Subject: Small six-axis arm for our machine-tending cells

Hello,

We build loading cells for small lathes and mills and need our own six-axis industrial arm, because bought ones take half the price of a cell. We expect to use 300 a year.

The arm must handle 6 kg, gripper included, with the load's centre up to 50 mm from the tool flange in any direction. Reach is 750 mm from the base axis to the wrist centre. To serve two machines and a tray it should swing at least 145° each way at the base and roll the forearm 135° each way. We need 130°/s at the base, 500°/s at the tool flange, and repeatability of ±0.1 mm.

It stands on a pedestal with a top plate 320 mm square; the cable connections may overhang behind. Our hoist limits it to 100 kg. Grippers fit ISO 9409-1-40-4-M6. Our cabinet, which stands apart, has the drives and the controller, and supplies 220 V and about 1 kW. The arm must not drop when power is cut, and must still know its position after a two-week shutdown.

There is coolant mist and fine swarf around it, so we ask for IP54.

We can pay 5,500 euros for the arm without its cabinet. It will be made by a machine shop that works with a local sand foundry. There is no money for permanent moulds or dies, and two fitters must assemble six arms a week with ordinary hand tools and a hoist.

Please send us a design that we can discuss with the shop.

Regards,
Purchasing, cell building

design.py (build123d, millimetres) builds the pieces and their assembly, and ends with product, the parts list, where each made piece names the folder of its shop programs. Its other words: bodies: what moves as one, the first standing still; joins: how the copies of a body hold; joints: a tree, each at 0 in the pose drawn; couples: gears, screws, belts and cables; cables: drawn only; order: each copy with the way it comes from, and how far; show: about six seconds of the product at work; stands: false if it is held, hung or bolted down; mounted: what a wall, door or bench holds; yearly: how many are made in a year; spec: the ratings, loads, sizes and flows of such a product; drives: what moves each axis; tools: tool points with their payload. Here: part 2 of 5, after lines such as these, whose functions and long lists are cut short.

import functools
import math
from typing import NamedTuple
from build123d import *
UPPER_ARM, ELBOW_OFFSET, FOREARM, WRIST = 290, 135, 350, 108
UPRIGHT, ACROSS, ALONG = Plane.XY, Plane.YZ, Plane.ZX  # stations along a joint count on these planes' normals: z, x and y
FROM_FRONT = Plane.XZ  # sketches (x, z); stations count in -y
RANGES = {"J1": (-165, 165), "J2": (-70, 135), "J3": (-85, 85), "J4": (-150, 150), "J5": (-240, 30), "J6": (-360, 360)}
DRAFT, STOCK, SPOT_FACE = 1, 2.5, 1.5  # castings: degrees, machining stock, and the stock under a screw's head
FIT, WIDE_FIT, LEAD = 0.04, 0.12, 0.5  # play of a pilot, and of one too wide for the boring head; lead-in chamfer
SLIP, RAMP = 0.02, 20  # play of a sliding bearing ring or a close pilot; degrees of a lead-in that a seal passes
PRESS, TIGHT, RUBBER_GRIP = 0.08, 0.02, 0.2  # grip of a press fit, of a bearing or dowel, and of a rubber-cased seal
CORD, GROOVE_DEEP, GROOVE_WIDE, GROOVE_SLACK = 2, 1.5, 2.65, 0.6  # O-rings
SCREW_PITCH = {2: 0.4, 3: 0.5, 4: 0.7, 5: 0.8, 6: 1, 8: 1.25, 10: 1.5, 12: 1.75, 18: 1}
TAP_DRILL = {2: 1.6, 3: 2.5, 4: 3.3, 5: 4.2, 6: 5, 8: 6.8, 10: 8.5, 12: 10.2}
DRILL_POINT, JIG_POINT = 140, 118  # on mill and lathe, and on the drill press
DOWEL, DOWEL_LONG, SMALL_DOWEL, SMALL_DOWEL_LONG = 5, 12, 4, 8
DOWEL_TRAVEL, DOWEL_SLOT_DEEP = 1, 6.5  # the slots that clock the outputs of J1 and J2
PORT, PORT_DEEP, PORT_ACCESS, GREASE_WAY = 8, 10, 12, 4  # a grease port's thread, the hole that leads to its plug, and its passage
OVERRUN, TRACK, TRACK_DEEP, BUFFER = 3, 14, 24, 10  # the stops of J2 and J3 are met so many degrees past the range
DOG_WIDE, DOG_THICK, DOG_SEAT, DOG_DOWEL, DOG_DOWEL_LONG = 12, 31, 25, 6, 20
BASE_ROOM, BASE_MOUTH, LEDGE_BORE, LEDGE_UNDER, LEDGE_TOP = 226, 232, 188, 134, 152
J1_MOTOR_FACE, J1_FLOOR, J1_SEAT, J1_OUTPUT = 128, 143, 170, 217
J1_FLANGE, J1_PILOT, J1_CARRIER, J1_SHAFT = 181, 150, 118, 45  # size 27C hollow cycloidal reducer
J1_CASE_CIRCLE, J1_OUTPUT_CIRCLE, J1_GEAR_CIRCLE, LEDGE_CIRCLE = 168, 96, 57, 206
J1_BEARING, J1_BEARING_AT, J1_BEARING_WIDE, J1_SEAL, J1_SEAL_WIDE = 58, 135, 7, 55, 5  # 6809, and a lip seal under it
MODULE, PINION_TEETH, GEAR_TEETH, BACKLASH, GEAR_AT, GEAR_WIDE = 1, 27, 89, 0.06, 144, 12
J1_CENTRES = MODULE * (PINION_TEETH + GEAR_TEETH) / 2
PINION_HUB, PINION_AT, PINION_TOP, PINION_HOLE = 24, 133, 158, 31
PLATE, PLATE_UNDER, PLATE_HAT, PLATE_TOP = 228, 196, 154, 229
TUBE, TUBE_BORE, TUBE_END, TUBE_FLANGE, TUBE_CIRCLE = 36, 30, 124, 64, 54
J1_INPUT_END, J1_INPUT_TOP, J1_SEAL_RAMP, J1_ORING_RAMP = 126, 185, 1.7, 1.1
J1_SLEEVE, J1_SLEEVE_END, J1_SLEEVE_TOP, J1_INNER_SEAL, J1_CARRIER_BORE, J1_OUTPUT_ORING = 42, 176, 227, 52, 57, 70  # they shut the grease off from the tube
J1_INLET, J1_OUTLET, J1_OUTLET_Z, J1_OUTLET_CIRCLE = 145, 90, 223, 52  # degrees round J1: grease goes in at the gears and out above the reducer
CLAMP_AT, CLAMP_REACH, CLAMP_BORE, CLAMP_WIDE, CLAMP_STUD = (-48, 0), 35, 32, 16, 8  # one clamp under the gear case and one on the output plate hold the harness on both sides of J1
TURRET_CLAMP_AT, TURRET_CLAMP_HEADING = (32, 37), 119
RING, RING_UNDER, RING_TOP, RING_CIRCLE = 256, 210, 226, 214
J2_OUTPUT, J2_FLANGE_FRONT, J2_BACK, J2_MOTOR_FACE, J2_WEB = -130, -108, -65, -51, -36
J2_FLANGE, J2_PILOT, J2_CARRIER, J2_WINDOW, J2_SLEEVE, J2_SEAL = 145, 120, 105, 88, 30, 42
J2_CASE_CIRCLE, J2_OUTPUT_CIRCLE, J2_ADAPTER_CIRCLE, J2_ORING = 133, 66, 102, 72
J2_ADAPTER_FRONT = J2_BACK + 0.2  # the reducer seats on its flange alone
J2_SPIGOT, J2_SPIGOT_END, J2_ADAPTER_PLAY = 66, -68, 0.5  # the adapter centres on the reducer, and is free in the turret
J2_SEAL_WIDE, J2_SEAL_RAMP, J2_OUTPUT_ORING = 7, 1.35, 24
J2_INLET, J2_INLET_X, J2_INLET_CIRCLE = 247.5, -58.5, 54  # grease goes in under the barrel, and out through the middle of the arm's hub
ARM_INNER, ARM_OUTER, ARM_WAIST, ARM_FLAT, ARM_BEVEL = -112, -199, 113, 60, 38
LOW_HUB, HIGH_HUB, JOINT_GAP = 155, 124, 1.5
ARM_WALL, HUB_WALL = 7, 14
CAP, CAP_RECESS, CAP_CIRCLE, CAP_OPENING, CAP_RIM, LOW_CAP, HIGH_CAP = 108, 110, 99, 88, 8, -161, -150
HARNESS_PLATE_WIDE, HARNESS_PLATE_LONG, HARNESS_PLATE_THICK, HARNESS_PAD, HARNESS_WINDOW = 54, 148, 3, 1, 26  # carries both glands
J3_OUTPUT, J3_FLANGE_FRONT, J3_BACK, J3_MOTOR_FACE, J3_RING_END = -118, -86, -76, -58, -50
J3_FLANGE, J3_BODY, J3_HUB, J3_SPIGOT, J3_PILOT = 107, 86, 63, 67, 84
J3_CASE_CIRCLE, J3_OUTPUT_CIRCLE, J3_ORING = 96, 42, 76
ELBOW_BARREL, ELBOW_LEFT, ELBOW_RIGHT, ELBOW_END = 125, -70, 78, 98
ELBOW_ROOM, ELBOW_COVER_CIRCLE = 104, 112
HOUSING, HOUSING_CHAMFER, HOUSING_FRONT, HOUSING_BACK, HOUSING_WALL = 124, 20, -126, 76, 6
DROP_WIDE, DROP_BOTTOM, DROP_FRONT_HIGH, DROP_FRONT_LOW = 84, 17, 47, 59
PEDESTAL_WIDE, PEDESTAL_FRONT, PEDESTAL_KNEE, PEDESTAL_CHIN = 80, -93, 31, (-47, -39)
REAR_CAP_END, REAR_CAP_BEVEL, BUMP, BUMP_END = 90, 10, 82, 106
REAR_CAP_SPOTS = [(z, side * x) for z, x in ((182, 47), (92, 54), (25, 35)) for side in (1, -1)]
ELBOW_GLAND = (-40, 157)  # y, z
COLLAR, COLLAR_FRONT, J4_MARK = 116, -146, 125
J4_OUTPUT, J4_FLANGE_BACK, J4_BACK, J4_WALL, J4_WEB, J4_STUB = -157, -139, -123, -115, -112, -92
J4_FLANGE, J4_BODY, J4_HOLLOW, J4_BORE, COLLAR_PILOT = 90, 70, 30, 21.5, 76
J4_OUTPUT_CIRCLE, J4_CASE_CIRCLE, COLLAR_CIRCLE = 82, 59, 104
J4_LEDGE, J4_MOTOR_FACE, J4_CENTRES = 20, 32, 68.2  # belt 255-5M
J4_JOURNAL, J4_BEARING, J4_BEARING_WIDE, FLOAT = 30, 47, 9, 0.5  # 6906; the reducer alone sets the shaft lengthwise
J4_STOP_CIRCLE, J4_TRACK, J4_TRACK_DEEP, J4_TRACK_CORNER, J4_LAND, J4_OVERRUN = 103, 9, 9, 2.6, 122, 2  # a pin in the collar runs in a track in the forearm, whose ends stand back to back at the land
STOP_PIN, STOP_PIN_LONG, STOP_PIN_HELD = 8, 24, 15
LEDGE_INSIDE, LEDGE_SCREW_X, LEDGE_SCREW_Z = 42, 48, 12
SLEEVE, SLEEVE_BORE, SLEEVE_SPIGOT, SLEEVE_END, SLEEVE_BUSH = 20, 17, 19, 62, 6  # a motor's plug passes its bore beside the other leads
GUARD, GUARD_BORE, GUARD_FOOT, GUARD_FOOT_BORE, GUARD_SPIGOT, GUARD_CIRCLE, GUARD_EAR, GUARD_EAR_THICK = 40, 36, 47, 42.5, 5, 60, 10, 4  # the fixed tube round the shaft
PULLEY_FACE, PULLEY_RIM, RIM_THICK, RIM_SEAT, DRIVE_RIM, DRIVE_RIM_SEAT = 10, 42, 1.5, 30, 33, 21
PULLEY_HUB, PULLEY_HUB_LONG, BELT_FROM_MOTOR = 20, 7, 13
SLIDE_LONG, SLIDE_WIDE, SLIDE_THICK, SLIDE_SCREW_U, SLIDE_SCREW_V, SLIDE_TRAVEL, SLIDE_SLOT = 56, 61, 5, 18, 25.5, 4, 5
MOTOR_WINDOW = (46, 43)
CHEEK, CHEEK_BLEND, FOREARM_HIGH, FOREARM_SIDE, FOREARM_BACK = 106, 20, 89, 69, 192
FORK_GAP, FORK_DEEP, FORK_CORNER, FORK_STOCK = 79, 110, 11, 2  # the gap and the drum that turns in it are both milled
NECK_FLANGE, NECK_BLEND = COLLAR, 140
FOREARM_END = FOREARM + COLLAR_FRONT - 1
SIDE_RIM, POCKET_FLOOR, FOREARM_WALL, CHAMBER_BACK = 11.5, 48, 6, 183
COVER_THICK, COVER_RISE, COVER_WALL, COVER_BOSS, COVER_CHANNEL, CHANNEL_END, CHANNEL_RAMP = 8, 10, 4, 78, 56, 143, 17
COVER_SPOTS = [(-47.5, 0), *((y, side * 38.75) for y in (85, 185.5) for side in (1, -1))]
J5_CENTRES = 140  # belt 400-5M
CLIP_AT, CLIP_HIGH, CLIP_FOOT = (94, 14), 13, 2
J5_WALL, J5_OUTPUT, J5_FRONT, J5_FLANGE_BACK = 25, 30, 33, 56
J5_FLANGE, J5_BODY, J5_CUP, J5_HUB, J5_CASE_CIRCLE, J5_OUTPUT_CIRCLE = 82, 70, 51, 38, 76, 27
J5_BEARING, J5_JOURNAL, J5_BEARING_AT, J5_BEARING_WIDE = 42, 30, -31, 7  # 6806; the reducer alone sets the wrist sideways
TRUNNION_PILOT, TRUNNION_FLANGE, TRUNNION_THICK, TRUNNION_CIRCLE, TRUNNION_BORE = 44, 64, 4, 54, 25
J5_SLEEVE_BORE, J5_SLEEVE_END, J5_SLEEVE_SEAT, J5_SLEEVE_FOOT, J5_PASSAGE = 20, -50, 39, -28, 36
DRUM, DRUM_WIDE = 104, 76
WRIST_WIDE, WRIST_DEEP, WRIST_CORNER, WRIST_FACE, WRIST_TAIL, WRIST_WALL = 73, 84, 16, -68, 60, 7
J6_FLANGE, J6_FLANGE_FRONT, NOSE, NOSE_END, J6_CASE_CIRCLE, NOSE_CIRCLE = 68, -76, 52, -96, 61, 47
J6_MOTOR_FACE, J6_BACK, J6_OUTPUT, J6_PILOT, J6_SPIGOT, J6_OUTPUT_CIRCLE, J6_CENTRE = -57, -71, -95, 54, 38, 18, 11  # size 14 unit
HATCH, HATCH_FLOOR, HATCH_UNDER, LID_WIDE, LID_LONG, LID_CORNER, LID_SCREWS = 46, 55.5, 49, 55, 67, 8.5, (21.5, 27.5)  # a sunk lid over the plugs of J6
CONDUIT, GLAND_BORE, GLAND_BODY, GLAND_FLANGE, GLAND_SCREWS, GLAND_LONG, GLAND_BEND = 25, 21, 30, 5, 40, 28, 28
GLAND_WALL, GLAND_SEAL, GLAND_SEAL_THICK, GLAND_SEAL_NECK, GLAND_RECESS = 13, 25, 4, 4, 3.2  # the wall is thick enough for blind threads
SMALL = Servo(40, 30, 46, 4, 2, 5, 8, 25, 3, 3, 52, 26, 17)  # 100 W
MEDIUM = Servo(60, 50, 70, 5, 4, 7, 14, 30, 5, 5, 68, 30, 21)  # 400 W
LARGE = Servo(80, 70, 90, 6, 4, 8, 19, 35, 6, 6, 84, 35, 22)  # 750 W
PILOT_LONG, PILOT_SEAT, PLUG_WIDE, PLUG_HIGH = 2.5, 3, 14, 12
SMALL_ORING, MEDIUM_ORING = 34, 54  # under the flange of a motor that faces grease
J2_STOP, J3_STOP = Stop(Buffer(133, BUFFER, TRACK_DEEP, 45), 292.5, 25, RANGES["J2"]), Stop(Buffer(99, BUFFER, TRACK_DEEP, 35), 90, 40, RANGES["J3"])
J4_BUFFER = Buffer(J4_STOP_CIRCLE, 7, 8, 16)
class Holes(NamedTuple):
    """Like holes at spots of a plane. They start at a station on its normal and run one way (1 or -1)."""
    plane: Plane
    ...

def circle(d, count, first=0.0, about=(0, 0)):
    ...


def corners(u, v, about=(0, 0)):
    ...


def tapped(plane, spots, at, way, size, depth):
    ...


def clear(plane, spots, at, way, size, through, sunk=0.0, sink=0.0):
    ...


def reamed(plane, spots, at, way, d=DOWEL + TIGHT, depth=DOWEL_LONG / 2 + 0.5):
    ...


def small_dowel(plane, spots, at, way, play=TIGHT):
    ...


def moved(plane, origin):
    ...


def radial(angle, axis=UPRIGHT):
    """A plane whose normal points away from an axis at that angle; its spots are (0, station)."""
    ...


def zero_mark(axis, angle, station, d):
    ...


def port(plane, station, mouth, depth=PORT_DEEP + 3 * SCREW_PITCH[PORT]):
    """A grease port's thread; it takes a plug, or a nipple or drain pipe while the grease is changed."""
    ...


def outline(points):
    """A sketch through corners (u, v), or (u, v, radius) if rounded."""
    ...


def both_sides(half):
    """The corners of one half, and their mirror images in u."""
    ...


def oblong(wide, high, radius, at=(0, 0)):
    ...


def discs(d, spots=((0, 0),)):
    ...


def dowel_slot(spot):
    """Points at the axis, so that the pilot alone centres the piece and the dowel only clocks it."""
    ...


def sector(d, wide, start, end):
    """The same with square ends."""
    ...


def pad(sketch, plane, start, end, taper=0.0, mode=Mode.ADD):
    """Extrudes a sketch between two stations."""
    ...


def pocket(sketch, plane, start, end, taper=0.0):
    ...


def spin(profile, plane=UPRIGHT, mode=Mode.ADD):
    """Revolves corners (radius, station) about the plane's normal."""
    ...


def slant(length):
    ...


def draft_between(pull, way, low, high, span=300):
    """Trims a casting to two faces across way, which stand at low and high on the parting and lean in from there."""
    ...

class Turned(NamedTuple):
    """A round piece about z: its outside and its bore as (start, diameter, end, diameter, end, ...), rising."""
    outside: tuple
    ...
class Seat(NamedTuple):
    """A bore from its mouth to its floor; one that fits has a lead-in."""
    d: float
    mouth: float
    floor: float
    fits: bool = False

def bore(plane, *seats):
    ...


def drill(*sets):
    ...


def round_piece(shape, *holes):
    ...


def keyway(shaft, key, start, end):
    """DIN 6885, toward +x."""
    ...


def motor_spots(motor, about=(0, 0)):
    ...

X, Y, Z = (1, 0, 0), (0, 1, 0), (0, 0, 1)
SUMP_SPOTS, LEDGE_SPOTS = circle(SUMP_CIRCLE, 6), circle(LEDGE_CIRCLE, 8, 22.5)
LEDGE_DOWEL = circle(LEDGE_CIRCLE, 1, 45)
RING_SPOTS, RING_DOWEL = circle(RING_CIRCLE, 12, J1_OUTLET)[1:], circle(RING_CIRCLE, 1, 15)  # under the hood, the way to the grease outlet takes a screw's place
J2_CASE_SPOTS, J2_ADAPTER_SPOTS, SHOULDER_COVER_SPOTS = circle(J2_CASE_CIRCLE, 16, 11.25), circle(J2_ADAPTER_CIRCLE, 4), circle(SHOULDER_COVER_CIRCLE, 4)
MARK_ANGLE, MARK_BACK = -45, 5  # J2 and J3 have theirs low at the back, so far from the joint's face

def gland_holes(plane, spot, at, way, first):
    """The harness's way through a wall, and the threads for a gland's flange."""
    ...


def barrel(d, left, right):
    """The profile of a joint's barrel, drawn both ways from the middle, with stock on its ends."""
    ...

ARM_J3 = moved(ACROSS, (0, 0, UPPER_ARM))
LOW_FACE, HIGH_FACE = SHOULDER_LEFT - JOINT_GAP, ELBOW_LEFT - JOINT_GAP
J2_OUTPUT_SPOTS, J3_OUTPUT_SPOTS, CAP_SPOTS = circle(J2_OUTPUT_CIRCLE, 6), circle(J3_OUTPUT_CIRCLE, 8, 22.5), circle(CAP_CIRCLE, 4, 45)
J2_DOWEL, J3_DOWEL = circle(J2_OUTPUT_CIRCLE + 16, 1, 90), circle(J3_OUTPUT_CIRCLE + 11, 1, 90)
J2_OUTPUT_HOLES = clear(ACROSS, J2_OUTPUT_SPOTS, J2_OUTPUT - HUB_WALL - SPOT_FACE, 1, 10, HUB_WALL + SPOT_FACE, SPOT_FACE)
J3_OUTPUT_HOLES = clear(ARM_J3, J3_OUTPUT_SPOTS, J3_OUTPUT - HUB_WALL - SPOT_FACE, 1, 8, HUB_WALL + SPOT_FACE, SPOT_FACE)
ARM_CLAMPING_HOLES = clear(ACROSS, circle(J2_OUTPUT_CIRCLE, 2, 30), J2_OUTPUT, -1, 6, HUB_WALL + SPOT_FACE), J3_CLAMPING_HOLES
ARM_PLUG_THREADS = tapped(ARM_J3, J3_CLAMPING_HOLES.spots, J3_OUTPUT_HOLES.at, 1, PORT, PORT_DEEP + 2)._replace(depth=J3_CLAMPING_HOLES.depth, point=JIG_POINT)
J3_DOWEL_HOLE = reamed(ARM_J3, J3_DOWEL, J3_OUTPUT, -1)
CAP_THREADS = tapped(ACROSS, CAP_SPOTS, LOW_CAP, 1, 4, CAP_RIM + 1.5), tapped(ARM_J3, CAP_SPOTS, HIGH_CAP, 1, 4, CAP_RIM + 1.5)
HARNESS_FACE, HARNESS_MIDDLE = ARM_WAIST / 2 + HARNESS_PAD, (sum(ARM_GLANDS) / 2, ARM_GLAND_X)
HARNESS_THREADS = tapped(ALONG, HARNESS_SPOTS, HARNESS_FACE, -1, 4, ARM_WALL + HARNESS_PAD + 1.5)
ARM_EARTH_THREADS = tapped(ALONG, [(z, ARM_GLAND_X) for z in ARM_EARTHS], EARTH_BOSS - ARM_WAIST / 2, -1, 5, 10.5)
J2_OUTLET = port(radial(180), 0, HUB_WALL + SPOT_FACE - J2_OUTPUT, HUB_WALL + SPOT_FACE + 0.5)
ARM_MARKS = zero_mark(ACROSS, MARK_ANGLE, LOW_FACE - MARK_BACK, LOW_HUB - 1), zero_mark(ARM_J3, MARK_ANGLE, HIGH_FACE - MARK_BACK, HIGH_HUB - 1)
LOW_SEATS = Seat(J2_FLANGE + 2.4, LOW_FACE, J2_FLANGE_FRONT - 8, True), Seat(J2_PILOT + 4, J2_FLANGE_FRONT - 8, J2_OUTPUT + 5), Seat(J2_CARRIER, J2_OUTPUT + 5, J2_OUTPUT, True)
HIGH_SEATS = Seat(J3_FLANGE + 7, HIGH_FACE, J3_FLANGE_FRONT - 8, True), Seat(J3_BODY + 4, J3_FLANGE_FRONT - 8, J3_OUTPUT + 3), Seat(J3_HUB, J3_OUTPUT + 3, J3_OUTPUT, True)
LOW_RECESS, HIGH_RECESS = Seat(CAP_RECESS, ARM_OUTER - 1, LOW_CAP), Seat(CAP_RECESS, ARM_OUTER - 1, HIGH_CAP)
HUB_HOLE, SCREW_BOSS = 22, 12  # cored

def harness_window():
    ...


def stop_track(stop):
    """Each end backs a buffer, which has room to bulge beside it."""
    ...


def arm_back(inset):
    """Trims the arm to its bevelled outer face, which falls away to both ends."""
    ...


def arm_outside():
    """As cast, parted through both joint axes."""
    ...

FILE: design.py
@functools.cache
def arm_room():
    inner = ARM_INNER - ARM_WALL - 1
    with BuildPart() as part:
        pad(oblong(inner - ARM_OUTER + 20, ARM_WAIST - 2 * ARM_WALL, 6, ((inner + ARM_OUTER - 20) / 2, 0)), UPRIGHT, 0, UPPER_ARM)
        pad(discs(LOW_HUB - 2 * ARM_WALL - 2), ACROSS, inner - 2, ARM_OUTER)
        pad(discs(HIGH_HUB - 2 * ARM_WALL - 2), ARM_J3, ARM_INNER + 10, ARM_OUTER)
        arm_back(ARM_WALL)
        for axis, seats, cap, middle_hole in ((ACROSS, LOW_SEATS, LOW_CAP, 0), (ARM_J3, HIGH_SEATS, HIGH_CAP, HUB_HOLE)):
            wide, middle, pilot = seats
            wall, under_track = pilot.floor - HUB_WALL - SPOT_FACE, wide.floor - TRACK_DEEP
            spin([(0, 0), (wide.d / 2 + ARM_WALL, 0), (wide.d / 2 + ARM_WALL, under_track), (middle.d / 2 + ARM_WALL + 3, min(middle.floor, under_track) - 6), (CAP_OPENING / 2 + 5, wall + 3),
                  (CAP_OPENING / 2 + 1, wall), (0, wall)], axis, Mode.SUBTRACT)
            pocket(discs(CAP_RECESS + 2 * ARM_WALL - 2), axis, cap + CAP_RIM, ARM_OUTER - 1)
            pocket(discs(SCREW_BOSS + 2, CAP_SPOTS), axis, cap, wall + 9)
            steps = [p for s in seats for p in ((s.d / 2 - 2, s.mouth + (2 if s is not wide else 12)), (s.d / 2 - 2, s.floor + 2))]
            spin([(0, wide.mouth + 12), *steps, (0, pilot.floor + 2)], axis)
            spin([(0, wall), (CAP_OPENING / 2, wall), (CAP_OPENING / 2, cap - 2), (CAP_RECESS / 2 - 2, cap - 2), (CAP_RECESS / 2 - 2, ARM_OUTER - 12), (0, ARM_OUTER - 12)], axis)
            if middle_hole:
                pad(discs(middle_hole), axis, pilot.floor + 2, wall)
        pocket(discs(SCREW_BOSS + 6, ARM_EARTH_THREADS.spots), ALONG, -ARM_WAIST / 2, ARM_EARTH_THREADS.at)
    return part.part


def make_upper_arm():
    with BuildPart() as part:
        add(arm_outside())
        add(arm_room(), mode=Mode.SUBTRACT)
        pocket(discs(LOW_HUB + 2), ACROSS, LOW_FACE, LOW_FACE + 10)
        pocket(discs(HIGH_HUB + 2), ARM_J3, HIGH_FACE, HIGH_FACE + 10)
        bore(ACROSS, *LOW_SEATS, LOW_RECESS)
        bore(ARM_J3, *HIGH_SEATS, HIGH_RECESS)
        for axis, stop, (wide, *_) in ((ACROSS, J2_STOP, LOW_SEATS), (ARM_J3, J3_STOP, HIGH_SEATS)):
            pocket(stop_track(stop), axis, wide.floor, wide.floor - TRACK_DEEP)
        pocket(oblong(HARNESS_PLATE_LONG + 4, HARNESS_PLATE_WIDE + 4, 0, HARNESS_MIDDLE), ALONG, HARNESS_FACE, HARNESS_FACE + 10)
        pocket(harness_window(), ALONG, HARNESS_FACE, ARM_WAIST / 2 - ARM_WALL - 1)
        pocket(dowel_slot(*J2_DOWEL), ACROSS, J2_OUTPUT, J2_OUTPUT - DOWEL_SLOT_DEEP)
        drill(J2_OUTPUT_HOLES, J3_OUTPUT_HOLES, J3_DOWEL_HOLE, *ARM_CLAMPING_HOLES, ARM_PLUG_THREADS, *CAP_THREADS, HARNESS_THREADS, ARM_EARTH_THREADS, J2_OUTLET, *ARM_MARKS)
    return part.part


# ================================================================ elbow housing
J4_AXIS = moved(ALONG, (0, 0, ELBOW_OFFSET))
J3_CASE_SPOTS, ELBOW_COVER_SPOTS = circle(J3_CASE_CIRCLE, 8, 22.5), circle(ELBOW_COVER_CIRCLE, 4)
COLLAR_SPOTS, COLLAR_DOWEL, BEARING_PLATE_SPOTS = circle(COLLAR_CIRCLE, 4, 45), circle(COLLAR_CIRCLE - 14, 1), corners(LEDGE_SCREW_Z, LEDGE_SCREW_X)
J3_CASE_THREADS = tapped(ACROSS, J3_CASE_SPOTS, ELBOW_LEFT, 1, 5, 11)
ELBOW_COVER_THREADS = tapped(ACROSS, ELBOW_COVER_SPOTS, ELBOW_RIGHT, -1, 4, 11)
COLLAR_HOLES = clear(J4_AXIS, COLLAR_SPOTS, J4_WALL + SPOT_FACE, -1, 6, J4_WALL - HOUSING_FRONT + SPOT_FACE, SPOT_FACE, 14)
HOUSING_DOWEL_HOLE = reamed(J4_AXIS, COLLAR_DOWEL, HOUSING_FRONT, 1)
PLATE_DOWELS = circle(2 * LEDGE_SCREW_X, 2, 90)
LEDGE_DOWEL_HOLES = reamed(J4_AXIS, PLATE_DOWELS, J4_LEDGE, -1)
HOUSING_MARK = zero_mark(ACROSS, MARK_ANGLE, ELBOW_LEFT + MARK_BACK, ELBOW_BARREL + 2 * slant(ELBOW_LEFT))
LEDGE_THREADS = tapped(J4_AXIS, BEARING_PLATE_SPOTS, J4_LEDGE, -1, 5, 10)
REAR_CAP_THREADS = tapped(ALONG, REAR_CAP_SPOTS, HOUSING_BACK, -1, 4, 11)
ELBOW_GLAND_HOLES = gland_holes(ACROSS, ELBOW_GLAND, -HOUSING / 2, 1, 0)
J3_SEAT, COLLAR_SEAT = Seat(J3_PILOT, ELBOW_LEFT, J3_RING_END + 1, True), Seat(COLLAR_PILOT, HOUSING_FRONT, J4_WALL + 3, True)
LEDGE_POCKET = oblong(4 * LEDGE_SCREW_Z + 10, HOUSING - 2 * HOUSING_WALL - 1, 7.5)


def housing_section(inset=0.0, drop=False, radius=8.0, fuller=0.0):
    """Across the forearm's line, in (x, z): chamfered above, leaning in below, and running on down where it drops round the belt; the foot may be so much fuller."""
    side, top, knee = HOUSING / 2 - inset, ELBOW_OFFSET + HOUSING / 2 - inset, ELBOW_OFFSET - HOUSING / 2 + HOUSING_CHAMFER
    bottom, cut = (DROP_BOTTOM if drop else ELBOW_OFFSET - HOUSING / 2) + inset - fuller, HOUSING_CHAMFER - 0.6 * inset
    foot = side + fuller - (HOUSING - DROP_WIDE) / 2 * (knee - bottom) / (knee - DROP_BOTTOM)
    return outline(both_sides([(0, bottom), (foot, bottom + slant(foot), radius / 2), (side, knee, 3 * radius), (side, top - cut, radius), (side - cut, top - slant(side - cut), radius), (0, top)]))


def housing_body(inset, front, back):
    lean = Vector(0, DROP_FRONT_LOW - DROP_FRONT_HIGH, DROP_BOTTOM - ELBOW_OFFSET + HOUSING / 2)
    with BuildPart() as drop:
        pad(housing_section(inset, True), FROM_FRONT, -back, -DROP_FRONT_HIGH + 20)
        face = Plane((0, DROP_FRONT_LOW + inset, DROP_BOTTOM), X, -lean)
        pocket(outline(both_sides([(0, 0), (HOUSING, slant(HOUSING)), (HOUSING, -HOUSING), (0, -HOUSING)])), face, -20, 2 * HOUSING)
    with BuildPart() as part:
        pad(housing_section(inset), FROM_FRONT, -back, -front)
        add(drop.part)
    return part.part


def pedestal(inset):
    chin_y, chin_z = PEDESTAL_CHIN
    side = outline([(PEDESTAL_FRONT + inset, ELBOW_OFFSET - 30), (PEDESTAL_FRONT + inset, PEDESTAL_KNEE + inset / 3, 20), (chin_y + inset, chin_z + inset / 2), (0, -10),
                    (DROP_FRONT_LOW - 6, DROP_BOTTOM + 4 + inset), (DROP_FRONT_LOW + 8, DROP_BOTTOM + 4 + inset), (DROP_FRONT_LOW + 8, ELBOW_OFFSET - 30)])
    with BuildPart() as part:
        for way in (1, -1):
            pad(side, ACROSS, 0, way * (PEDESTAL_WIDE / 2 - inset), DRAFT)
        fillet([e for e in part.edges() if abs(e.center().X) > PEDESTAL_WIDE / 2 - inset - 0.1 and e.center().Y < chin_y and e.center().Z < ELBOW_OFFSET - 35], 10 - inset)
    return part.part


@functools.cache
def housing_outside():
    """As cast, parted on the robot's middle plane."""
    front, back, r = HOUSING_FRONT - STOCK - 1, HOUSING_BACK + STOCK + 1, COLLAR / 2 + 1
    with BuildPart() as foot:
        add(pedestal(0))
        spin(barrel(ELBOW_BARREL, ELBOW_LEFT, ELBOW_RIGHT), ACROSS)
        fillet(foot.edges(Select.NEW), 5)
    with BuildPart() as part:
        add(housing_body(0, front - 1, back + 1))
        spin([(0, front - 2), (r - 1, front - 2), (r, HOUSING_FRONT + 1), (r + 17, HOUSING_FRONT + 18), (2 * HOUSING, HOUSING_FRONT + 40), (2 * HOUSING, back + 2), (0, back + 2)], J4_AXIS, Mode.INTERSECT)
        draft_between(X, Y, front, back)
        add(foot.part)
    return part.part


@functools.cache
def housing_room():
    front, r = J4_WALL + SPOT_FACE, COLLAR / 2 + 3
    with BuildPart() as part:
        add(housing_body(HOUSING_WALL, front, HOUSING_BACK + 20))
        spin([(0, front - 1), (r - 1, front - 1), (r + 12, front + 12), (2 * HOUSING, front + 34), (2 * HOUSING, HOUSING_BACK + 21), (0, HOUSING_BACK + 21)], J4_AXIS, Mode.INTERSECT)
        add(pedestal(HOUSING_WALL))
        spin([(0, ELBOW_LEFT - 20), (J3_PILOT / 2 - 2, ELBOW_LEFT - 20), (J3_PILOT / 2 - 2, J3_RING_END), (ELBOW_ROOM / 2, J3_RING_END, 3), (ELBOW_ROOM / 2, ELBOW_RIGHT + 20), (0, ELBOW_RIGHT + 20)], ACROSS)
        pad(discs(COLLAR_PILOT - 4), J4_AXIS, HOUSING_FRONT - 20, front + 1)
        for side in (1, -1):
            pocket(oblong(4 * LEDGE_SCREW_Z - 8, 30, 5, (0, side * (LEDGE_INSIDE + 15))), J4_AXIS, J4_LEDGE + 2, J4_LEDGE - 16)
        pocket(discs(SCREW_BOSS, REAR_CAP_SPOTS), ALONG, HOUSING_BACK + 4, HOUSING_BACK - 16)
        pocket(oblong(GLAND_SCREWS + 14, GLAND_BODY, 10, ELBOW_GLAND), ACROSS, -HOUSING / 2, GLAND_WALL - HOUSING / 2)
    return part.part


def make_elbow_housing():
    with BuildPart() as part:
        add(housing_outside())
        add(housing_room(), mode=Mode.SUBTRACT)
        pad(oblong(HOUSING_BACK - HOUSING_FRONT, 4 * HOUSING, 0, ((HOUSING_BACK + HOUSING_FRONT) / 2, 0)), ACROSS, ELBOW_LEFT, ELBOW_RIGHT, mode=Mode.INTERSECT)
        pocket(LEDGE_POCKET, J4_AXIS, J4_LEDGE, J4_LEDGE + STOCK)
        bore(ACROSS, J3_SEAT)
        bore(J4_AXIS, COLLAR_SEAT)
        drill(J3_CASE_THREADS, ELBOW_COVER_THREADS, COLLAR_HOLES, HOUSING_DOWEL_HOLE, LEDGE_THREADS, LEDGE_DOWEL_HOLES, REAR_CAP_THREADS, *ELBOW_GLAND_HOLES, HOUSING_MARK)
    return part.part


# ---------------------------------------------------------------- rear cap: sketched in (x, z) of the housing, z pointing back from its rim
REAR_CAP_THICK, BUMP_HIGH, REAR_CAP_SEAT = REAR_CAP_END - HOUSING_BACK - 1, BUMP_END - HOUSING_BACK - 1, 6
BUMP_AXIS = moved(UPRIGHT, (0, ELBOW_OFFSET, 0))
REAR_CAP_HOLES = clear(UPRIGHT, [(x, z) for z, x in REAR_CAP_SPOTS], REAR_CAP_THICK, -1, 4, REAR_CAP_THICK, REAR_CAP_THICK - REAR_CAP_SEAT)


def bevelled(*levels):
    """Lofts the housing's section through (height, inset above, inset at the foot)."""
    loft([UPRIGHT.offset(z).from_local_coords(housing_section(inset, True, fuller=inset - at_foot)) for z, inset, at_foot in levels], ruled=True)


def rear_cap_outside():
    """Its bevel runs out toward the foot."""
    r, top, bevel = BUMP / 2, REAR_CAP_THICK, REAR_CAP_BEVEL
    with BuildPart() as part:
        bevelled((-STOCK, 0, 0), (top - bevel, 0.2, 0.2), (top - 1, bevel - 1.5, 1), (top, bevel, 2))
        spin([(0, 0), (r + 5, 0), (r + 5, REAR_CAP_THICK - 0.5), (r + 0.1, REAR_CAP_THICK + 0.1, 3), (r - 1, BUMP_HIGH - 6, 8), (r / 3, BUMP_HIGH, 60), (0, BUMP_HIGH)], BUMP_AXIS)
    return part.part


def rear_cap_room():
    r = BUMP / 2 - COVER_WALL
    with BuildPart() as part:
        bevelled((-STOCK - 1, HOUSING_WALL, HOUSING_WALL), (2, HOUSING_WALL, HOUSING_WALL), (REAR_CAP_THICK - COVER_WALL, REAR_CAP_BEVEL + 2.5, HOUSING_WALL + 1))
        pocket(discs(SCREW_BOSS + 1, REAR_CAP_HOLES.spots), UPRIGHT, REAR_CAP_THICK, -STOCK - 2)
        spin([(0, 0), (r + 1, 0), (r - 1, BUMP_HIGH - COVER_WALL - 5, 5), (r / 3, BUMP_HIGH - COVER_WALL, 60), (0, BUMP_HIGH - COVER_WALL)], BUMP_AXIS)
    return part.part


def make_rear_cap():
    with BuildPart() as part:
        add(rear_cap_outside())
        add(rear_cap_room(), mode=Mode.SUBTRACT)
        pocket(discs(4 * HOUSING), UPRIGHT, 0, -2 * STOCK)
        drill(REAR_CAP_HOLES)
    return part.part


# ================================================================ forearm
J4_OUTPUT_SPOTS, J5_CASE_SPOTS, TRUNNION_SPOTS = circle(J4_OUTPUT_CIRCLE, 12, 15), circle(J5_CASE_CIRCLE, 8, 22.5), circle(TRUNNION_CIRCLE, 4, 45)
J5_SLIDE_SPOTS = corners(SLIDE_SCREW_U, SLIDE_SCREW_V, (J5_CENTRES, 0))
CHEEK_WALL = POCKET_FLOOR - FORK_GAP / 2
J4_OUTPUT_THREADS = tapped(ALONG, J4_OUTPUT_SPOTS, FOREARM + J4_OUTPUT, -1, 3, 7.8)._replace(depth=8.6)
SLEEVE_HOLE = reamed(ALONG, [(0, 0)], FOREARM + J4_OUTPUT, -1, SLEEVE_SPIGOT, FOREARM + J4_OUTPUT - CHAMBER_BACK + 1)
J5_CASE_THREADS, J5_SLIDE_THREADS = tapped(ACROSS, J5_CASE_SPOTS, POCKET_FLOOR, -1, 3, CHEEK_WALL + 1.5), tapped(ACROSS, J5_SLIDE_SPOTS, POCKET_FLOOR, -1, 4, CHEEK_WALL + 2)
TRUNNION_THREADS = tapped(ACROSS, TRUNNION_SPOTS + [CLIP_AT], -POCKET_FLOOR, 1, 4, CHEEK_WALL + 2)
COVER_THREADS = [tapped(ACROSS, COVER_SPOTS, side * FOREARM_SIDE, -side, 3, 8) for side in (1, -1)]
J4_DOWEL = circle(J4_OUTPUT_CIRCLE, 1)
J4_DOWEL_HOLE = small_dowel(ALONG, J4_DOWEL, FOREARM + J4_OUTPUT, -1)
FOREARM_MARKS = zero_mark(ALONG, J4_MARK, (FOREARM_BACK + FOREARM_END) / 2, NECK_FLANGE), zero_mark(ACROSS, 180, -FORK_GAP / 2 - MARK_BACK, CHEEK)
J4_SEAT = Seat(J4_FLANGE, FOREARM_END, FOREARM + J4_OUTPUT, True)
J5_SEAT, TRUNNION_SEAT = Seat(J5_BODY, POCKET_FLOOR, FORK_GAP / 2 - 1, True), Seat(TRUNNION_PILOT, -POCKET_FLOOR, 1 - FORK_GAP / 2, True)


def keyhole(d, high, back, blend, corner):
    """A round end about the origin, and a strip that runs back from it."""
    with BuildSketch() as sketch:
        add(discs(d))
        add(oblong(back, high, 0, (back / 2, 0)))
        fillet([v for v in sketch.vertices() if 1 < v.X < back - 1], blend)
        if corner:
            fillet([v for v in sketch.vertices() if v.X > back - 1], corner)
    return sketch.sketch


def fork_gap(stock=0.0):
    return outline(both_sides([(FORK_GAP / 2 - stock, -CHEEK / 2 - 2 * FORK_CORNER, FORK_CORNER), (FORK_GAP / 2 - stock, FORK_DEEP - stock, FORK_CORNER)]))


def j4_ends(behind=0.0):
    """Degrees round the forearm of the faces of J4's buffers, or of places so far behind them."""
    reach = RANGES["J4"][1] + J4_OVERRUN + J4_BUFFER.degrees(STOP_PIN / 2 + behind)
    return J4_LAND + 180 - reach, J4_LAND + 180 + reach


def j4_track():
    """A buffer in each end stops J4 just past its range, so that the leads can't be wound up"""
    with BuildSketch() as sketch:
        add(sector(J4_STOP_CIRCLE, J4_TRACK, *j4_ends(J4_BUFFER.long + 0.5)))
        fillet(sketch.vertices(), J4_TRACK_CORNER)
    return sketch.sketch


def side_pocket(stock=0.0):
    rim = SIDE_RIM + stock
    return keyhole(CHEEK - 2 * rim + 1, FOREARM_HIGH - 2 * rim, FOREARM_BACK - rim + 0.5, CHEEK_BLEND, 9)


@functools.cache
def forearm_outside():
    """As cast, parted through J4 and J5."""
    side, r = FOREARM_SIDE + STOCK, NECK_FLANGE / 2
    with BuildPart() as part:
        pad(keyhole(CHEEK, FOREARM_HIGH, FOREARM_BACK + 3, CHEEK_BLEND, 0), ACROSS, -side - 1, side + 1)
        draft_between(Z, Y, -CHEEK, FOREARM_BACK + 0.5)
        fillet([e for e in part.edges().filter_by(Axis.X) if e.center().Y > FOREARM_BACK - 2 and abs(e.center().Z) > 1], 4)
        draft_between(Z, X, -side, side)
        for way in (1, -1):
            pocket(fork_gap(FORK_STOCK + 0.5), UPRIGHT, 0, way * CHEEK, -DRAFT)
        with BuildPart(mode=Mode.PRIVATE) as flange:
            spin([(0, NECK_BLEND - 20), (FOREARM_HIGH / 2 - 1, NECK_BLEND - 20), (FOREARM_HIGH / 2 + 0.5, NECK_BLEND + 8, 200), (r, FOREARM_BACK + 2, 20), (r, FOREARM_END + 2 * STOCK), (0, FOREARM_END + 2 * STOCK)], ALONG)
            draft_between(Z, Y, 0, FOREARM_END + STOCK + 0.5)
        add(flange.part)
    return part.part


@functools.cache
def forearm_room():
    front, reach = FORK_DEEP + FOREARM_WALL + 0.5, FOREARM_SIDE + 16
    with BuildPart() as part:
        pad(oblong(CHAMBER_BACK - front, FOREARM_HIGH - 2 * FOREARM_WALL, 8, ((CHAMBER_BACK + front) / 2, 0)), ACROSS, -POCKET_FLOOR + 4, FORK_GAP / 2)
        pad(oblong(CHAMBER_BACK - front - 8, FOREARM_HIGH - 2 * SIDE_RIM - 6, 8, ((CHAMBER_BACK + front) / 2 - 2, 0)), ACROSS, -POCKET_FLOOR - 4, 0)
        pad(oblong(*MOTOR_WINDOW, 3, (J5_CENTRES, 0)), ACROSS, 0, POCKET_FLOOR + 4)
        for way in (1, -1):
            pad(side_pocket(1.5), ACROSS, way * (POCKET_FLOOR + 1.5), way * reach)
    return part.part


def make_forearm():
    with BuildPart() as part:
        add(forearm_outside())
        add(forearm_room(), mode=Mode.SUBTRACT)
        pad(oblong(2 * FOREARM_END, 2 * CHEEK, 0), ACROSS, -FOREARM_SIDE, FOREARM_SIDE, mode=Mode.INTERSECT)
        for way in (1, -1):
            pocket(side_pocket(), ACROSS, way * POCKET_FLOOR, way * (FOREARM_SIDE + 1))
        pocket(fork_gap(), UPRIGHT, -CHEEK, CHEEK)
        pocket(j4_track(), ALONG, FOREARM_END, FOREARM_END - J4_TRACK_DEEP)
        bore(ALONG, J4_SEAT)
        bore(ACROSS, J5_SEAT, TRUNNION_SEAT)
        drill(J4_OUTPUT_THREADS, J4_DOWEL_HOLE, SLEEVE_HOLE, J5_CASE_THREADS, J5_SLIDE_THREADS, TRUNNION_THREADS, *COVER_THREADS, *FOREARM_MARKS)
    return part.part


# ---------------------------------------------------------------- its two covers: x runs back along the forearm, z points out from the rim
COVER_HOLES = clear(UPRIGHT, COVER_SPOTS, COVER_THICK, -1, 3, COVER_THICK, 3.5)
COVER_RELIEF_AXIS, COVER_RELIEF = moved(UPRIGHT, (J5_CENTRES, 0, 0)), Seat(PULLEY_RIM + 4, 0, COVER_THICK - COVER_WALL + 0.8)  # milled over the motor's pulley


def channel(inset, level):
    """The raised belt channel with its round end; inset gives the hollow under it."""
    with BuildPart() as part:
        loft([UPRIGHT.offset(level + f * COVER_RISE).from_local_coords(keyhole(COVER_BOSS - 2 * (inset + f * COVER_RISE), COVER_CHANNEL - 2 * (inset + f * COVER_RISE), CHANNEL_END - inset - f * CHANNEL_RAMP, 8, 3))
              for f in (-0.1, 1)], ruled=True)
        fillet(part.faces().sort_by(Axis.Z)[-1].edges(), 4)
    return part.part


def forearm_cover_outside():
    with BuildPart() as part:
        loft([UPRIGHT.offset(z).from_local_coords(keyhole(CHEEK - 2 * inset, FOREARM_HIGH - 2 * inset, FOREARM_BACK - inset, CHEEK_BLEND, 4)) for z, inset in ((-STOCK, 0), (COVER_THICK, 0.4))], ruled=True)
        fillet(part.faces().sort_by(Axis.Z)[-1].edges(), 2)
        add(channel(0, COVER_THICK))
        fillet(part.edges(Select.NEW), 6)
    return part.part


def forearm_cover_room():
    with BuildPart() as part:
        pad(side_pocket(), UPRIGHT, -STOCK - 1, COVER_THICK - COVER_WALL)
        fillet(part.edges().group_by(Axis.Z)[-1], 2)
        add(channel(2, COVER_THICK - COVER_WALL))
    return part.part


def make_forearm_cover():
    with BuildPart() as part:
        add(forearm_cover_outside())
        add(forearm_cover_room(), mode=Mode.SUBTRACT)
        pocket(discs(3 * FOREARM_BACK), UPRIGHT, 0, -2 * STOCK)
        bore(COVER_RELIEF_AXIS, COVER_RELIEF)
        drill(COVER_HOLES)
    return part.part


# ================================================================ wrist body
J5_OUTPUT_SPOTS, J6_CASE_SPOTS = circle(J5_OUTPUT_CIRCLE, 8, 22.5), circle(J6_CASE_CIRCLE, 6, 30)
J5_OUTPUT_HOLES = clear(ACROSS, J5_OUTPUT_SPOTS, J5_WALL, 1, 4, J5_OUTPUT - J5_WALL)
J6_CASE_THREADS = tapped(UPRIGHT, J6_CASE_SPOTS, WRIST_FACE, 1, 3, 9)
WRIST_DRIVE_SEATS = Seat(J5_BODY + 3, DRUM_WIDE / 2, J5_FRONT - 1), Seat(J5_HUB, J5_FRONT - 1, J5_OUTPUT, True)
WRIST_BEARING_SEATS = Seat(J5_BEARING - TIGHT, -DRUM_WIDE / 2, J5_BEARING_AT, True), Seat(J5_SLEEVE_SEAT, J5_BEARING_AT, J5_SLEEVE_FOOT), Seat(J5_PASSAGE, J5_SLEEVE_FOOT, J5_WALL)
J6_SEAT = Seat(J6_PILOT, WRIST_FACE, J6_MOTOR_FACE + 4, True)
J5_DOWEL, LID_SPOTS = circle(J5_OUTPUT_CIRCLE + 3, 1), corners(*LID_SCREWS)
J5_DOWEL_HOLE = reamed(ACROSS, J5_DOWEL, J5_OUTPUT, -1, SMALL_DOWEL + TIGHT, J5_OUTPUT - J5_WALL + 0.5)
LID_THREADS = tapped(UPRIGHT, LID_SPOTS, HATCH_FLOOR, -1, 3, HATCH_FLOOR - HATCH_UNDER + 1.5)
LID_RECESS = oblong(LID_WIDE + 1, LID_LONG + 1, LID_CORNER + 0.5)
WRIST_MARKS = zero_mark(ACROSS, 180, MARK_BACK - DRUM_WIDE / 2, DRUM), zero_mark(UPRIGHT, 90, WRIST_FACE + MARK_BACK, WRIST_DEEP)

@functools.cache
def wrist_outside():
    """As cast, parted through J5 and J6."""
    with BuildPart() as drum:
        pad(discs(DRUM), ACROSS, -DRUM_WIDE, DRUM_WIDE)
        draft_between(Y, X, -DRUM_WIDE / 2 - STOCK, DRUM_WIDE / 2 + STOCK)
    with BuildPart() as part:
        pad(oblong(WRIST_WIDE + 0.4, WRIST_DEEP, WRIST_CORNER), UPRIGHT, WRIST_FACE - 2 * STOCK, WRIST_TAIL + 0.2)
        fillet(part.edges().group_by(Axis.Z)[-1], 7)
        draft_between(Y, X, -WRIST_WIDE / 2, WRIST_WIDE / 2)
        draft_between(Y, Z, WRIST_FACE - STOCK - 0.5, WRIST_TAIL)
        add(drum.part)
    return part.part


@functools.cache
def wrist_room():
    wide = WRIST_WIDE - 2 * WRIST_WALL
    with BuildPart() as part:
        pad(oblong(wide, WRIST_DEEP - 2 * WRIST_WALL, WRIST_CORNER - WRIST_WALL), UPRIGHT, J6_MOTOR_FACE + 3, HATCH_UNDER)
        fillet(part.edges().group_by(Axis.Z)[-1], 3)
        pad(discs(DRUM - 2 * WRIST_WALL), ACROSS, 1 - wide / 2, wide / 2 - 1)
        pocket(discs(J5_BODY + 12), ACROSS, J5_WALL + 1, wide)
        pocket(discs(J5_PASSAGE - 1), ACROSS, J5_WALL - 1.5, wide)
        pocket(discs(J5_BEARING + 10), ACROSS, J5_SLEEVE_FOOT + 2, -wide)
        pad(discs(J6_PILOT - 4), UPRIGHT, WRIST_FACE - 20, J6_MOTOR_FACE + 4)
        pad(discs(J5_PASSAGE - 4), ACROSS, -DRUM_WIDE / 2 - 16, 0)
        pad(discs(HATCH), UPRIGHT, HATCH_UNDER, WRIST_TAIL + 16)
    return part.part


def make_wrist_body():
    with BuildPart() as part:
        add(wrist_outside())
        add(wrist_room(), mode=Mode.SUBTRACT)
        pocket(discs(2 * DRUM), UPRIGHT, WRIST_FACE, WRIST_FACE - 10)
        pad(discs(2 * DRUM), ACROSS, -DRUM_WIDE / 2, DRUM_WIDE / 2, mode=Mode.INTERSECT)
        pocket(LID_RECESS, UPRIGHT, HATCH_FLOOR, WRIST_TAIL + 1)
        bore(ACROSS, *WRIST_DRIVE_SEATS, *WRIST_BEARING_SEATS)
        bore(UPRIGHT, J6_SEAT)
        drill(J5_OUTPUT_HOLES, J5_DOWEL_HOLE, J6_CASE_THREADS, LID_THREADS, *WRIST_MARKS)
    return part.part


J1_MOTOR_AT = (0, -J1_CENTRES)
J1_MOTOR_AXIS = moved(UPRIGHT, (*J1_MOTOR_AT, 0))
J1_CASE_SPOTS, J1_OUTPUT_SPOTS, J1_GEAR_SPOTS, TUBE_SPOTS = circle(J1_CASE_CIRCLE, 6), circle(J1_OUTPUT_CIRCLE, 8, 22.5), circle(J1_GEAR_CIRCLE, 6), circle(TUBE_CIRCLE, 3, 30)
GEAR_TOP = GEAR_AT + GEAR_WIDE
GEAR_CASE = Turned((J1_MOTOR_FACE, LEDGE_BORE - WIDE_FIT, LEDGE_TOP, PLATE, J1_SEAT),
                   (J1_MOTOR_FACE, J1_SHAFT + 3, J1_BEARING_AT - J1_SEAL_WIDE, J1_SEAL, J1_BEARING_AT, J1_BEARING + SLIP, J1_FLOOR, J1_PILOT, J1_SEAT), ramp=(J1_PILOT, J1_SEAT, J1_ORING_RAMP))
J1_CASE_HOLES = clear(UPRIGHT, J1_CASE_SPOTS, J1_MOTOR_FACE, 1, 8, J1_SEAT - J1_MOTOR_FACE, 22)
GEAR_CASE_THREADS = tapped(UPRIGHT, LEDGE_SPOTS, LEDGE_TOP, 1, 8, J1_SEAT - LEDGE_TOP + 2.5)
J1_MOTOR_THREADS = tapped(UPRIGHT, motor_spots(MEDIUM, J1_MOTOR_AT), J1_MOTOR_FACE, 1, MEDIUM.screw, 10.5)
J1_MOTOR_SEATS = Seat(MEDIUM.pilot, J1_MOTOR_FACE, J1_MOTOR_FACE + PILOT_SEAT, True), Seat(PINION_HOLE, J1_MOTOR_FACE + PILOT_SEAT, J1_FLOOR + 0.5)
J1_INLET_PORT = port(radial(J1_INLET), J1_FLOOR, (LEDGE_BORE - WIDE_FIT) / 2, (LEDGE_BORE - J1_PILOT) / 2 + 3)
GEAR_CASE_DOWEL_HOLE = reamed(UPRIGHT, LEDGE_DOWEL, LEDGE_TOP, 1, DOWEL - TIGHT)
CLAMP_THREAD = tapped(UPRIGHT, [CLAMP_AT], J1_MOTOR_FACE, 1, 6, CLAMP_STUD + 1.6)


def face_groove(ring, face, way, plane=UPRIGHT):
    """For an O-ring of that bore, in a face."""
    spin([((ring - GROOVE_SLACK) / 2 + u, face + way * v) for u, v in ((0, 0), (GROOVE_WIDE, 0), (GROOVE_WIDE, GROOVE_DEEP), (0, GROOVE_DEEP))], plane, Mode.SUBTRACT)


def make_gear_case():
    with BuildPart() as part:
        spin(GEAR_CASE.profile())
        bore(J1_MOTOR_AXIS, *J1_MOTOR_SEATS)
        face_groove(MEDIUM_ORING, J1_MOTOR_FACE, 1, J1_MOTOR_AXIS)
        drill(J1_CASE_HOLES, GEAR_CASE_THREADS, J1_MOTOR_THREADS, J1_INLET_PORT, GEAR_CASE_DOWEL_HOLE, CLAMP_THREAD)
    return part.part


OUTPUT_PLATE = Turned((PLATE_UNDER, PLATE, RING_UNDER, PLATE_HAT - WIDE_FIT, PLATE_TOP), (PLATE_UNDER, 139, J1_OUTPUT - 13, J1_CARRIER, J1_OUTPUT, J1_SLEEVE, J1_SLEEVE_TOP, TUBE, PLATE_TOP))
RING_HOLES = clear(UPRIGHT, RING_SPOTS, PLATE_UNDER, 1, 8, RING_UNDER - PLATE_UNDER)
J1_OUTPUT_HOLES = clear(UPRIGHT, J1_OUTPUT_SPOTS, PLATE_TOP, -1, 8, PLATE_TOP - J1_OUTPUT)
J1_DOWEL = circle(J1_OUTPUT_CIRCLE, 1)
J1_OUTLET_PORT = port(radial(J1_OUTLET), J1_OUTLET_Z, (PLATE_HAT - WIDE_FIT) / 2)
J1_OUTLET_WAYS = (Holes(J1_OUTLET_PORT.plane, J1_OUTLET_PORT.spots, J1_OUTLET_PORT.at, -1, GREASE_WAY, (PLATE_HAT - J1_OUTLET_CIRCLE) / 2),
                  Holes(UPRIGHT, circle(J1_OUTLET_CIRCLE, 1, J1_OUTLET), J1_OUTPUT, 1, GREASE_WAY + 1, J1_OUTLET_Z - J1_OUTPUT + 2, point=JIG_POINT))
OUTPUT_PLATE_HOLES = (RING_HOLES, J1_OUTPUT_HOLES, tapped(UPRIGHT, TUBE_SPOTS, PLATE_TOP, -1, 4, 7.5), reamed(UPRIGHT, RING_DOWEL, RING_UNDER, -1, DOWEL - TIGHT),
                      J1_OUTLET_PORT, *J1_OUTLET_WAYS, tapped(UPRIGHT, [TURRET_CLAMP_AT], PLATE_TOP, -1, 6, PLATE_TOP - J1_OUTPUT + 2))


def make_output_plate():
    with BuildPart() as part:
        spin(OUTPUT_PLATE.profile())
        pocket(dowel_slot(*J1_DOWEL), UPRIGHT, J1_OUTPUT, J1_OUTPUT + DOWEL_SLOT_DEEP)
        drill(*OUTPUT_PLATE_HOLES)
    return part.part


SEAL_SLEEVE = Turned((J1_SLEEVE_END, J1_SLEEVE + PRESS / 2, J1_SLEEVE_TOP), (J1_SLEEVE_END, TUBE, J1_SLEEVE_TOP), ramp=(J1_SLEEVE + PRESS / 2, J1_SLEEVE_END, J1_SEAL_RAMP))


def make_seal_sleeve():
    """Hangs from the output plate; the inner lip seal of J1 runs on it."""
    return round_piece(SEAL_SLEEVE)


CABLE_TUBE = Turned((TUBE_END, TUBE - 0.2, PLATE_TOP, TUBE_FLANGE, PLATE_TOP + 4), (TUBE_END, TUBE_BORE, PLATE_TOP + 4), 1)
TUBE_HOLES = clear(UPRIGHT, TUBE_SPOTS, PLATE_TOP + 4, -1, 4, 4)


def make_cable_tube():
    return round_piece(CABLE_TUBE, TUBE_HOLES)


def tooth_gaps(teeth):
    """The gaps of an involute spur gear of 20 degrees, with a tooth on +x."""
    pitch, angle = MODULE * teeth / 2, math.radians(20)
    base, root, tip = pitch * math.cos(angle), pitch - 1.25 * MODULE, pitch + 1.2 * MODULE

    def flank(r, side):
        a = math.acos(min(base / r, 1))
        half = (math.pi * MODULE / 2 + BACKLASH) / (2 * pitch) + math.tan(a) - a - math.tan(angle) + angle
        return r * math.cos(half), side * r * math.sin(half)
    with BuildSketch() as gap:
        with BuildLine():
            for side in (1, -1):
                ThreePointArc(flank(root, side), flank(pitch - 0.2 * MODULE, side), flank(tip, side))
            Line(flank(root, 1), flank(root, -1))
            Line(flank(tip, 1), flank(tip, -1))
        make_face()
    return Sketch([gap.face().rotate(Axis.Z, (k + 0.5) * 360 / teeth) for k in range(teeth)])


CENTRE_GEAR = Turned((J1_BEARING_AT + J1_BEARING_WIDE, J1_SHAFT + 3.6, GEAR_AT, MODULE * (GEAR_TEETH + 2), GEAR_TOP), (J1_BEARING_AT + J1_BEARING_WIDE, J1_SHAFT, GEAR_TOP), 0.3)
GEAR_HOLES = clear(UPRIGHT, J1_GEAR_SPOTS, GEAR_AT, 1, 4, GEAR_WIDE, 4.5, 7.6)
PINION = Turned((PINION_AT, PINION_HUB, GEAR_AT - 1, MODULE * (PINION_TEETH + 2), PINION_TOP), (PINION_AT, MEDIUM.shaft, PINION_TOP), 0.3)


def set_screw_hole(angle, z, hub, shaft, size):
    """Through a hub's wall into its bore."""
    wall = (hub - shaft) / 2
    return Holes(radial(angle), [(0, z)], hub / 2, -1, TAP_DRILL[size], wall + 1 + 3.5 * SCREW_PITCH[size], size, wall + 2 * SCREW_PITCH[size])


PINION_SET = set_screw_hole(180, PINION_AT + 5, PINION_HUB, MEDIUM.shaft, 4)


def make_centre_gear():
    with BuildPart() as part:
        spin(CENTRE_GEAR.profile())
        drill(GEAR_HOLES)
        pocket(tooth_gaps(GEAR_TEETH), UPRIGHT, GEAR_AT, GEAR_TOP)
    return part.part


def make_pinion():
    with BuildPart() as part:
        spin(PINION.profile())
        keyway(MEDIUM.shaft, MEDIUM.key, PINION_AT, PINION_TOP)
        drill(PINION_SET)
        pocket(tooth_gaps(PINION_TEETH), UPRIGHT, GEAR_AT - 1, PINION_TOP)
    return part.part


# ================================================================ motor adapters
J2_ADAPTER = Turned((J2_SPIGOT_END, J2_SPIGOT - SLIP, J2_ADAPTER_FRONT, J2_PILOT - J2_ADAPTER_PLAY, J2_MOTOR_FACE),
                    (J2_SPIGOT_END, J2_SLEEVE + 4, J2_MOTOR_FACE - PILOT_SEAT - J2_SEAL_WIDE, J2_SEAL, J2_MOTOR_FACE - PILOT_SEAT, LARGE.pilot, J2_MOTOR_FACE))
J2_ADAPTER_THREADS = tapped(UPRIGHT, J2_ADAPTER_SPOTS + motor_spots(LARGE), J2_MOTOR_FACE, -1, LARGE.screw, J2_MOTOR_FACE - J2_BACK + 2)
J2_INLET_PORT = port(radial(J2_INLET), J2_INLET_X, (J2_PILOT - J2_ADAPTER_PLAY) / 2)
J2_INLET_WAYS = (Holes(J2_INLET_PORT.plane, J2_INLET_PORT.spots, J2_INLET_PORT.at, -1, GREASE_WAY, (J2_PILOT - J2_ADAPTER_PLAY - J2_INLET_CIRCLE) / 2),
                 Holes(UPRIGHT, circle(J2_INLET_CIRCLE, 1, J2_INLET), J2_SPIGOT_END, 1, GREASE_WAY + 1, J2_INLET_X - J2_SPIGOT_END + 2.2))
J3_ADAPTER = Turned((J3_BACK, J3_FLANGE, ELBOW_LEFT, J3_PILOT - FIT, J3_MOTOR_FACE), (J3_BACK, J3_SPIGOT, J3_BACK + 3.5, 32, J3_MOTOR_FACE - PILOT_SEAT, MEDIUM.pilot, J3_MOTOR_FACE))
J3_ADAPTER_HOLES = clear(UPRIGHT, J3_CASE_SPOTS, J3_BACK, 1, 5, ELBOW_LEFT - J3_BACK), tapped(UPRIGHT, motor_spots(MEDIUM), J3_MOTOR_FACE, -1, MEDIUM.screw, 10.3)
J6_ADAPTER = Turned((J6_BACK, J6_FLANGE, WRIST_FACE, J6_PILOT - FIT, J6_MOTOR_FACE), (J6_BACK, J6_SPIGOT, J6_BACK + 3.5, 18, J6_MOTOR_FACE - PILOT_SEAT, SMALL.pilot, J6_MOTOR_FACE))
J6_ADAPTER_HOLES = clear(UPRIGHT, J6_CASE_SPOTS, J6_BACK, 1, 3, WRIST_FACE - J6_BACK), tapped(UPRIGHT, motor_spots(SMALL), J6_MOTOR_FACE, -1, SMALL.screw, 8.2)


def make_j2_adapter():
    return round_piece(J2_ADAPTER, J2_ADAPTER_THREADS, J2_INLET_PORT, *J2_INLET_WAYS)


def make_j3_adapter():
    with BuildPart() as part:
        spin(J3_ADAPTER.profile())
        face_groove(MEDIUM_ORING, J3_MOTOR_FACE, -1)
        drill(*J3_ADAPTER_HOLES)
    return part.part


def make_j6_adapter():
    with BuildPart() as part:
        spin(J6_ADAPTER.profile())
        face_groove(SMALL_ORING, J6_MOTOR_FACE, -1)
        drill(*J6_ADAPTER_HOLES)
    return part.part


# ================================================================ the dogs that stop J2 and J3: z = 0 on the reducer's flange, +x through the dog's middle
def dog_holes(case_circle, case_spots, size):
    """For two neighbours among a reducer's screws, and for the dowel between them, which takes the blow."""
    pitch = 360 / len(case_spots)
    return (clear(UPRIGHT, [circle(case_circle, 1, side * pitch / 2)[0] for side in (-1, 1)], -DOG_SEAT, 1, size, DOG_SEAT),
            reamed(UPRIGHT, circle(case_circle, 1), 0, -1, DOG_DOWEL - TIGHT, DOG_DOWEL_LONG / 2 + 0.5))


def case_dowel_hole(stop, case_circle, face):
    return reamed(UPRIGHT, circle(case_circle, 1, stop.angle), face, 1, DOG_DOWEL + TIGHT, DOG_DOWEL_LONG / 2 + 0.5)


J2_DOG_HOLES, J3_DOG_HOLES = dog_holes(J2_CASE_CIRCLE, J2_CASE_SPOTS, 6), dog_holes(J3_CASE_CIRCLE, J3_CASE_SPOTS, 5)


def dog_outline(stop):
    return sector(stop.buffer.circle, DOG_WIDE, -stop.half, stop.half)


def dog_notch(screws):
    """The screws' heads lie in it, below the two faces that strike."""
    x, y = screws.spots[1]
    return oblong(4 * DOG_WIDE, 2 * round(y + screws.d - 0.5), 0, (x, 0))


def dog(stop, screws, dowel):
    with BuildPart() as part:
        pad(dog_outline(stop), UPRIGHT, 0, -DOG_THICK)
        pocket(dog_notch(screws), UPRIGHT, -DOG_THICK, -DOG_SEAT)
        drill(screws, dowel)
    return part.part


def make_j2_dog():
    return dog(J2_STOP, *J2_DOG_HOLES)


def make_j3_dog():
    return dog(J3_STOP, *J3_DOG_HOLES)


# ================================================================ J4: collar, shaft, bearing plate, sleeve, guards
J4_CASE_SPOTS = circle(J4_CASE_CIRCLE, 8)
J4_COLLAR = Turned((COLLAR_FRONT, COLLAR, HOUSING_FRONT, COLLAR_PILOT - FIT, J4_WEB), (COLLAR_FRONT, J4_FLANGE + 2, J4_FLANGE_BACK + 4, J4_BODY, J4_BACK, GUARD_FOOT, J4_WEB), 0.8)
J4_CASE_HOLES = clear(UPRIGHT, J4_CASE_SPOTS, J4_WEB, -1, 4, J4_WEB - J4_BACK)
J4_STOP_HOLE = reamed(UPRIGHT, circle(J4_STOP_CIRCLE, 1, J4_LAND + 180), COLLAR_FRONT, 1, STOP_PIN - TIGHT, STOP_PIN_HELD + 0.5)
GUARD_SPOTS = circle(GUARD_CIRCLE, 2, 67.5)
GUARD_THREADS = tapped(UPRIGHT, GUARD_SPOTS, J4_WEB, -1, 3, 7.5)._replace(depth=8.5)
COLLAR_MARK = zero_mark(UPRIGHT, J4_MARK, COLLAR_FRONT + MARK_BACK, COLLAR)
COLLAR_DRILLINGS = J4_CASE_HOLES, tapped(UPRIGHT, COLLAR_SPOTS, HOUSING_FRONT, -1, 6, 11), reamed(UPRIGHT, COLLAR_DOWEL, HOUSING_FRONT, -1, DOWEL - TIGHT), J4_STOP_HOLE, COLLAR_MARK, GUARD_THREADS


def make_j4_collar():
    return round_piece(J4_COLLAR, *COLLAR_DRILLINGS)


J4_TEETH, J4_SOCKET_AT, J4_BEARING_BACK = J4_MOTOR_FACE + BELT_FROM_MOTOR, J4_STUB - 16, J4_LEDGE + J4_BEARING_WIDE
J4_SHAFT_END = J4_TEETH + PULLEY_FACE
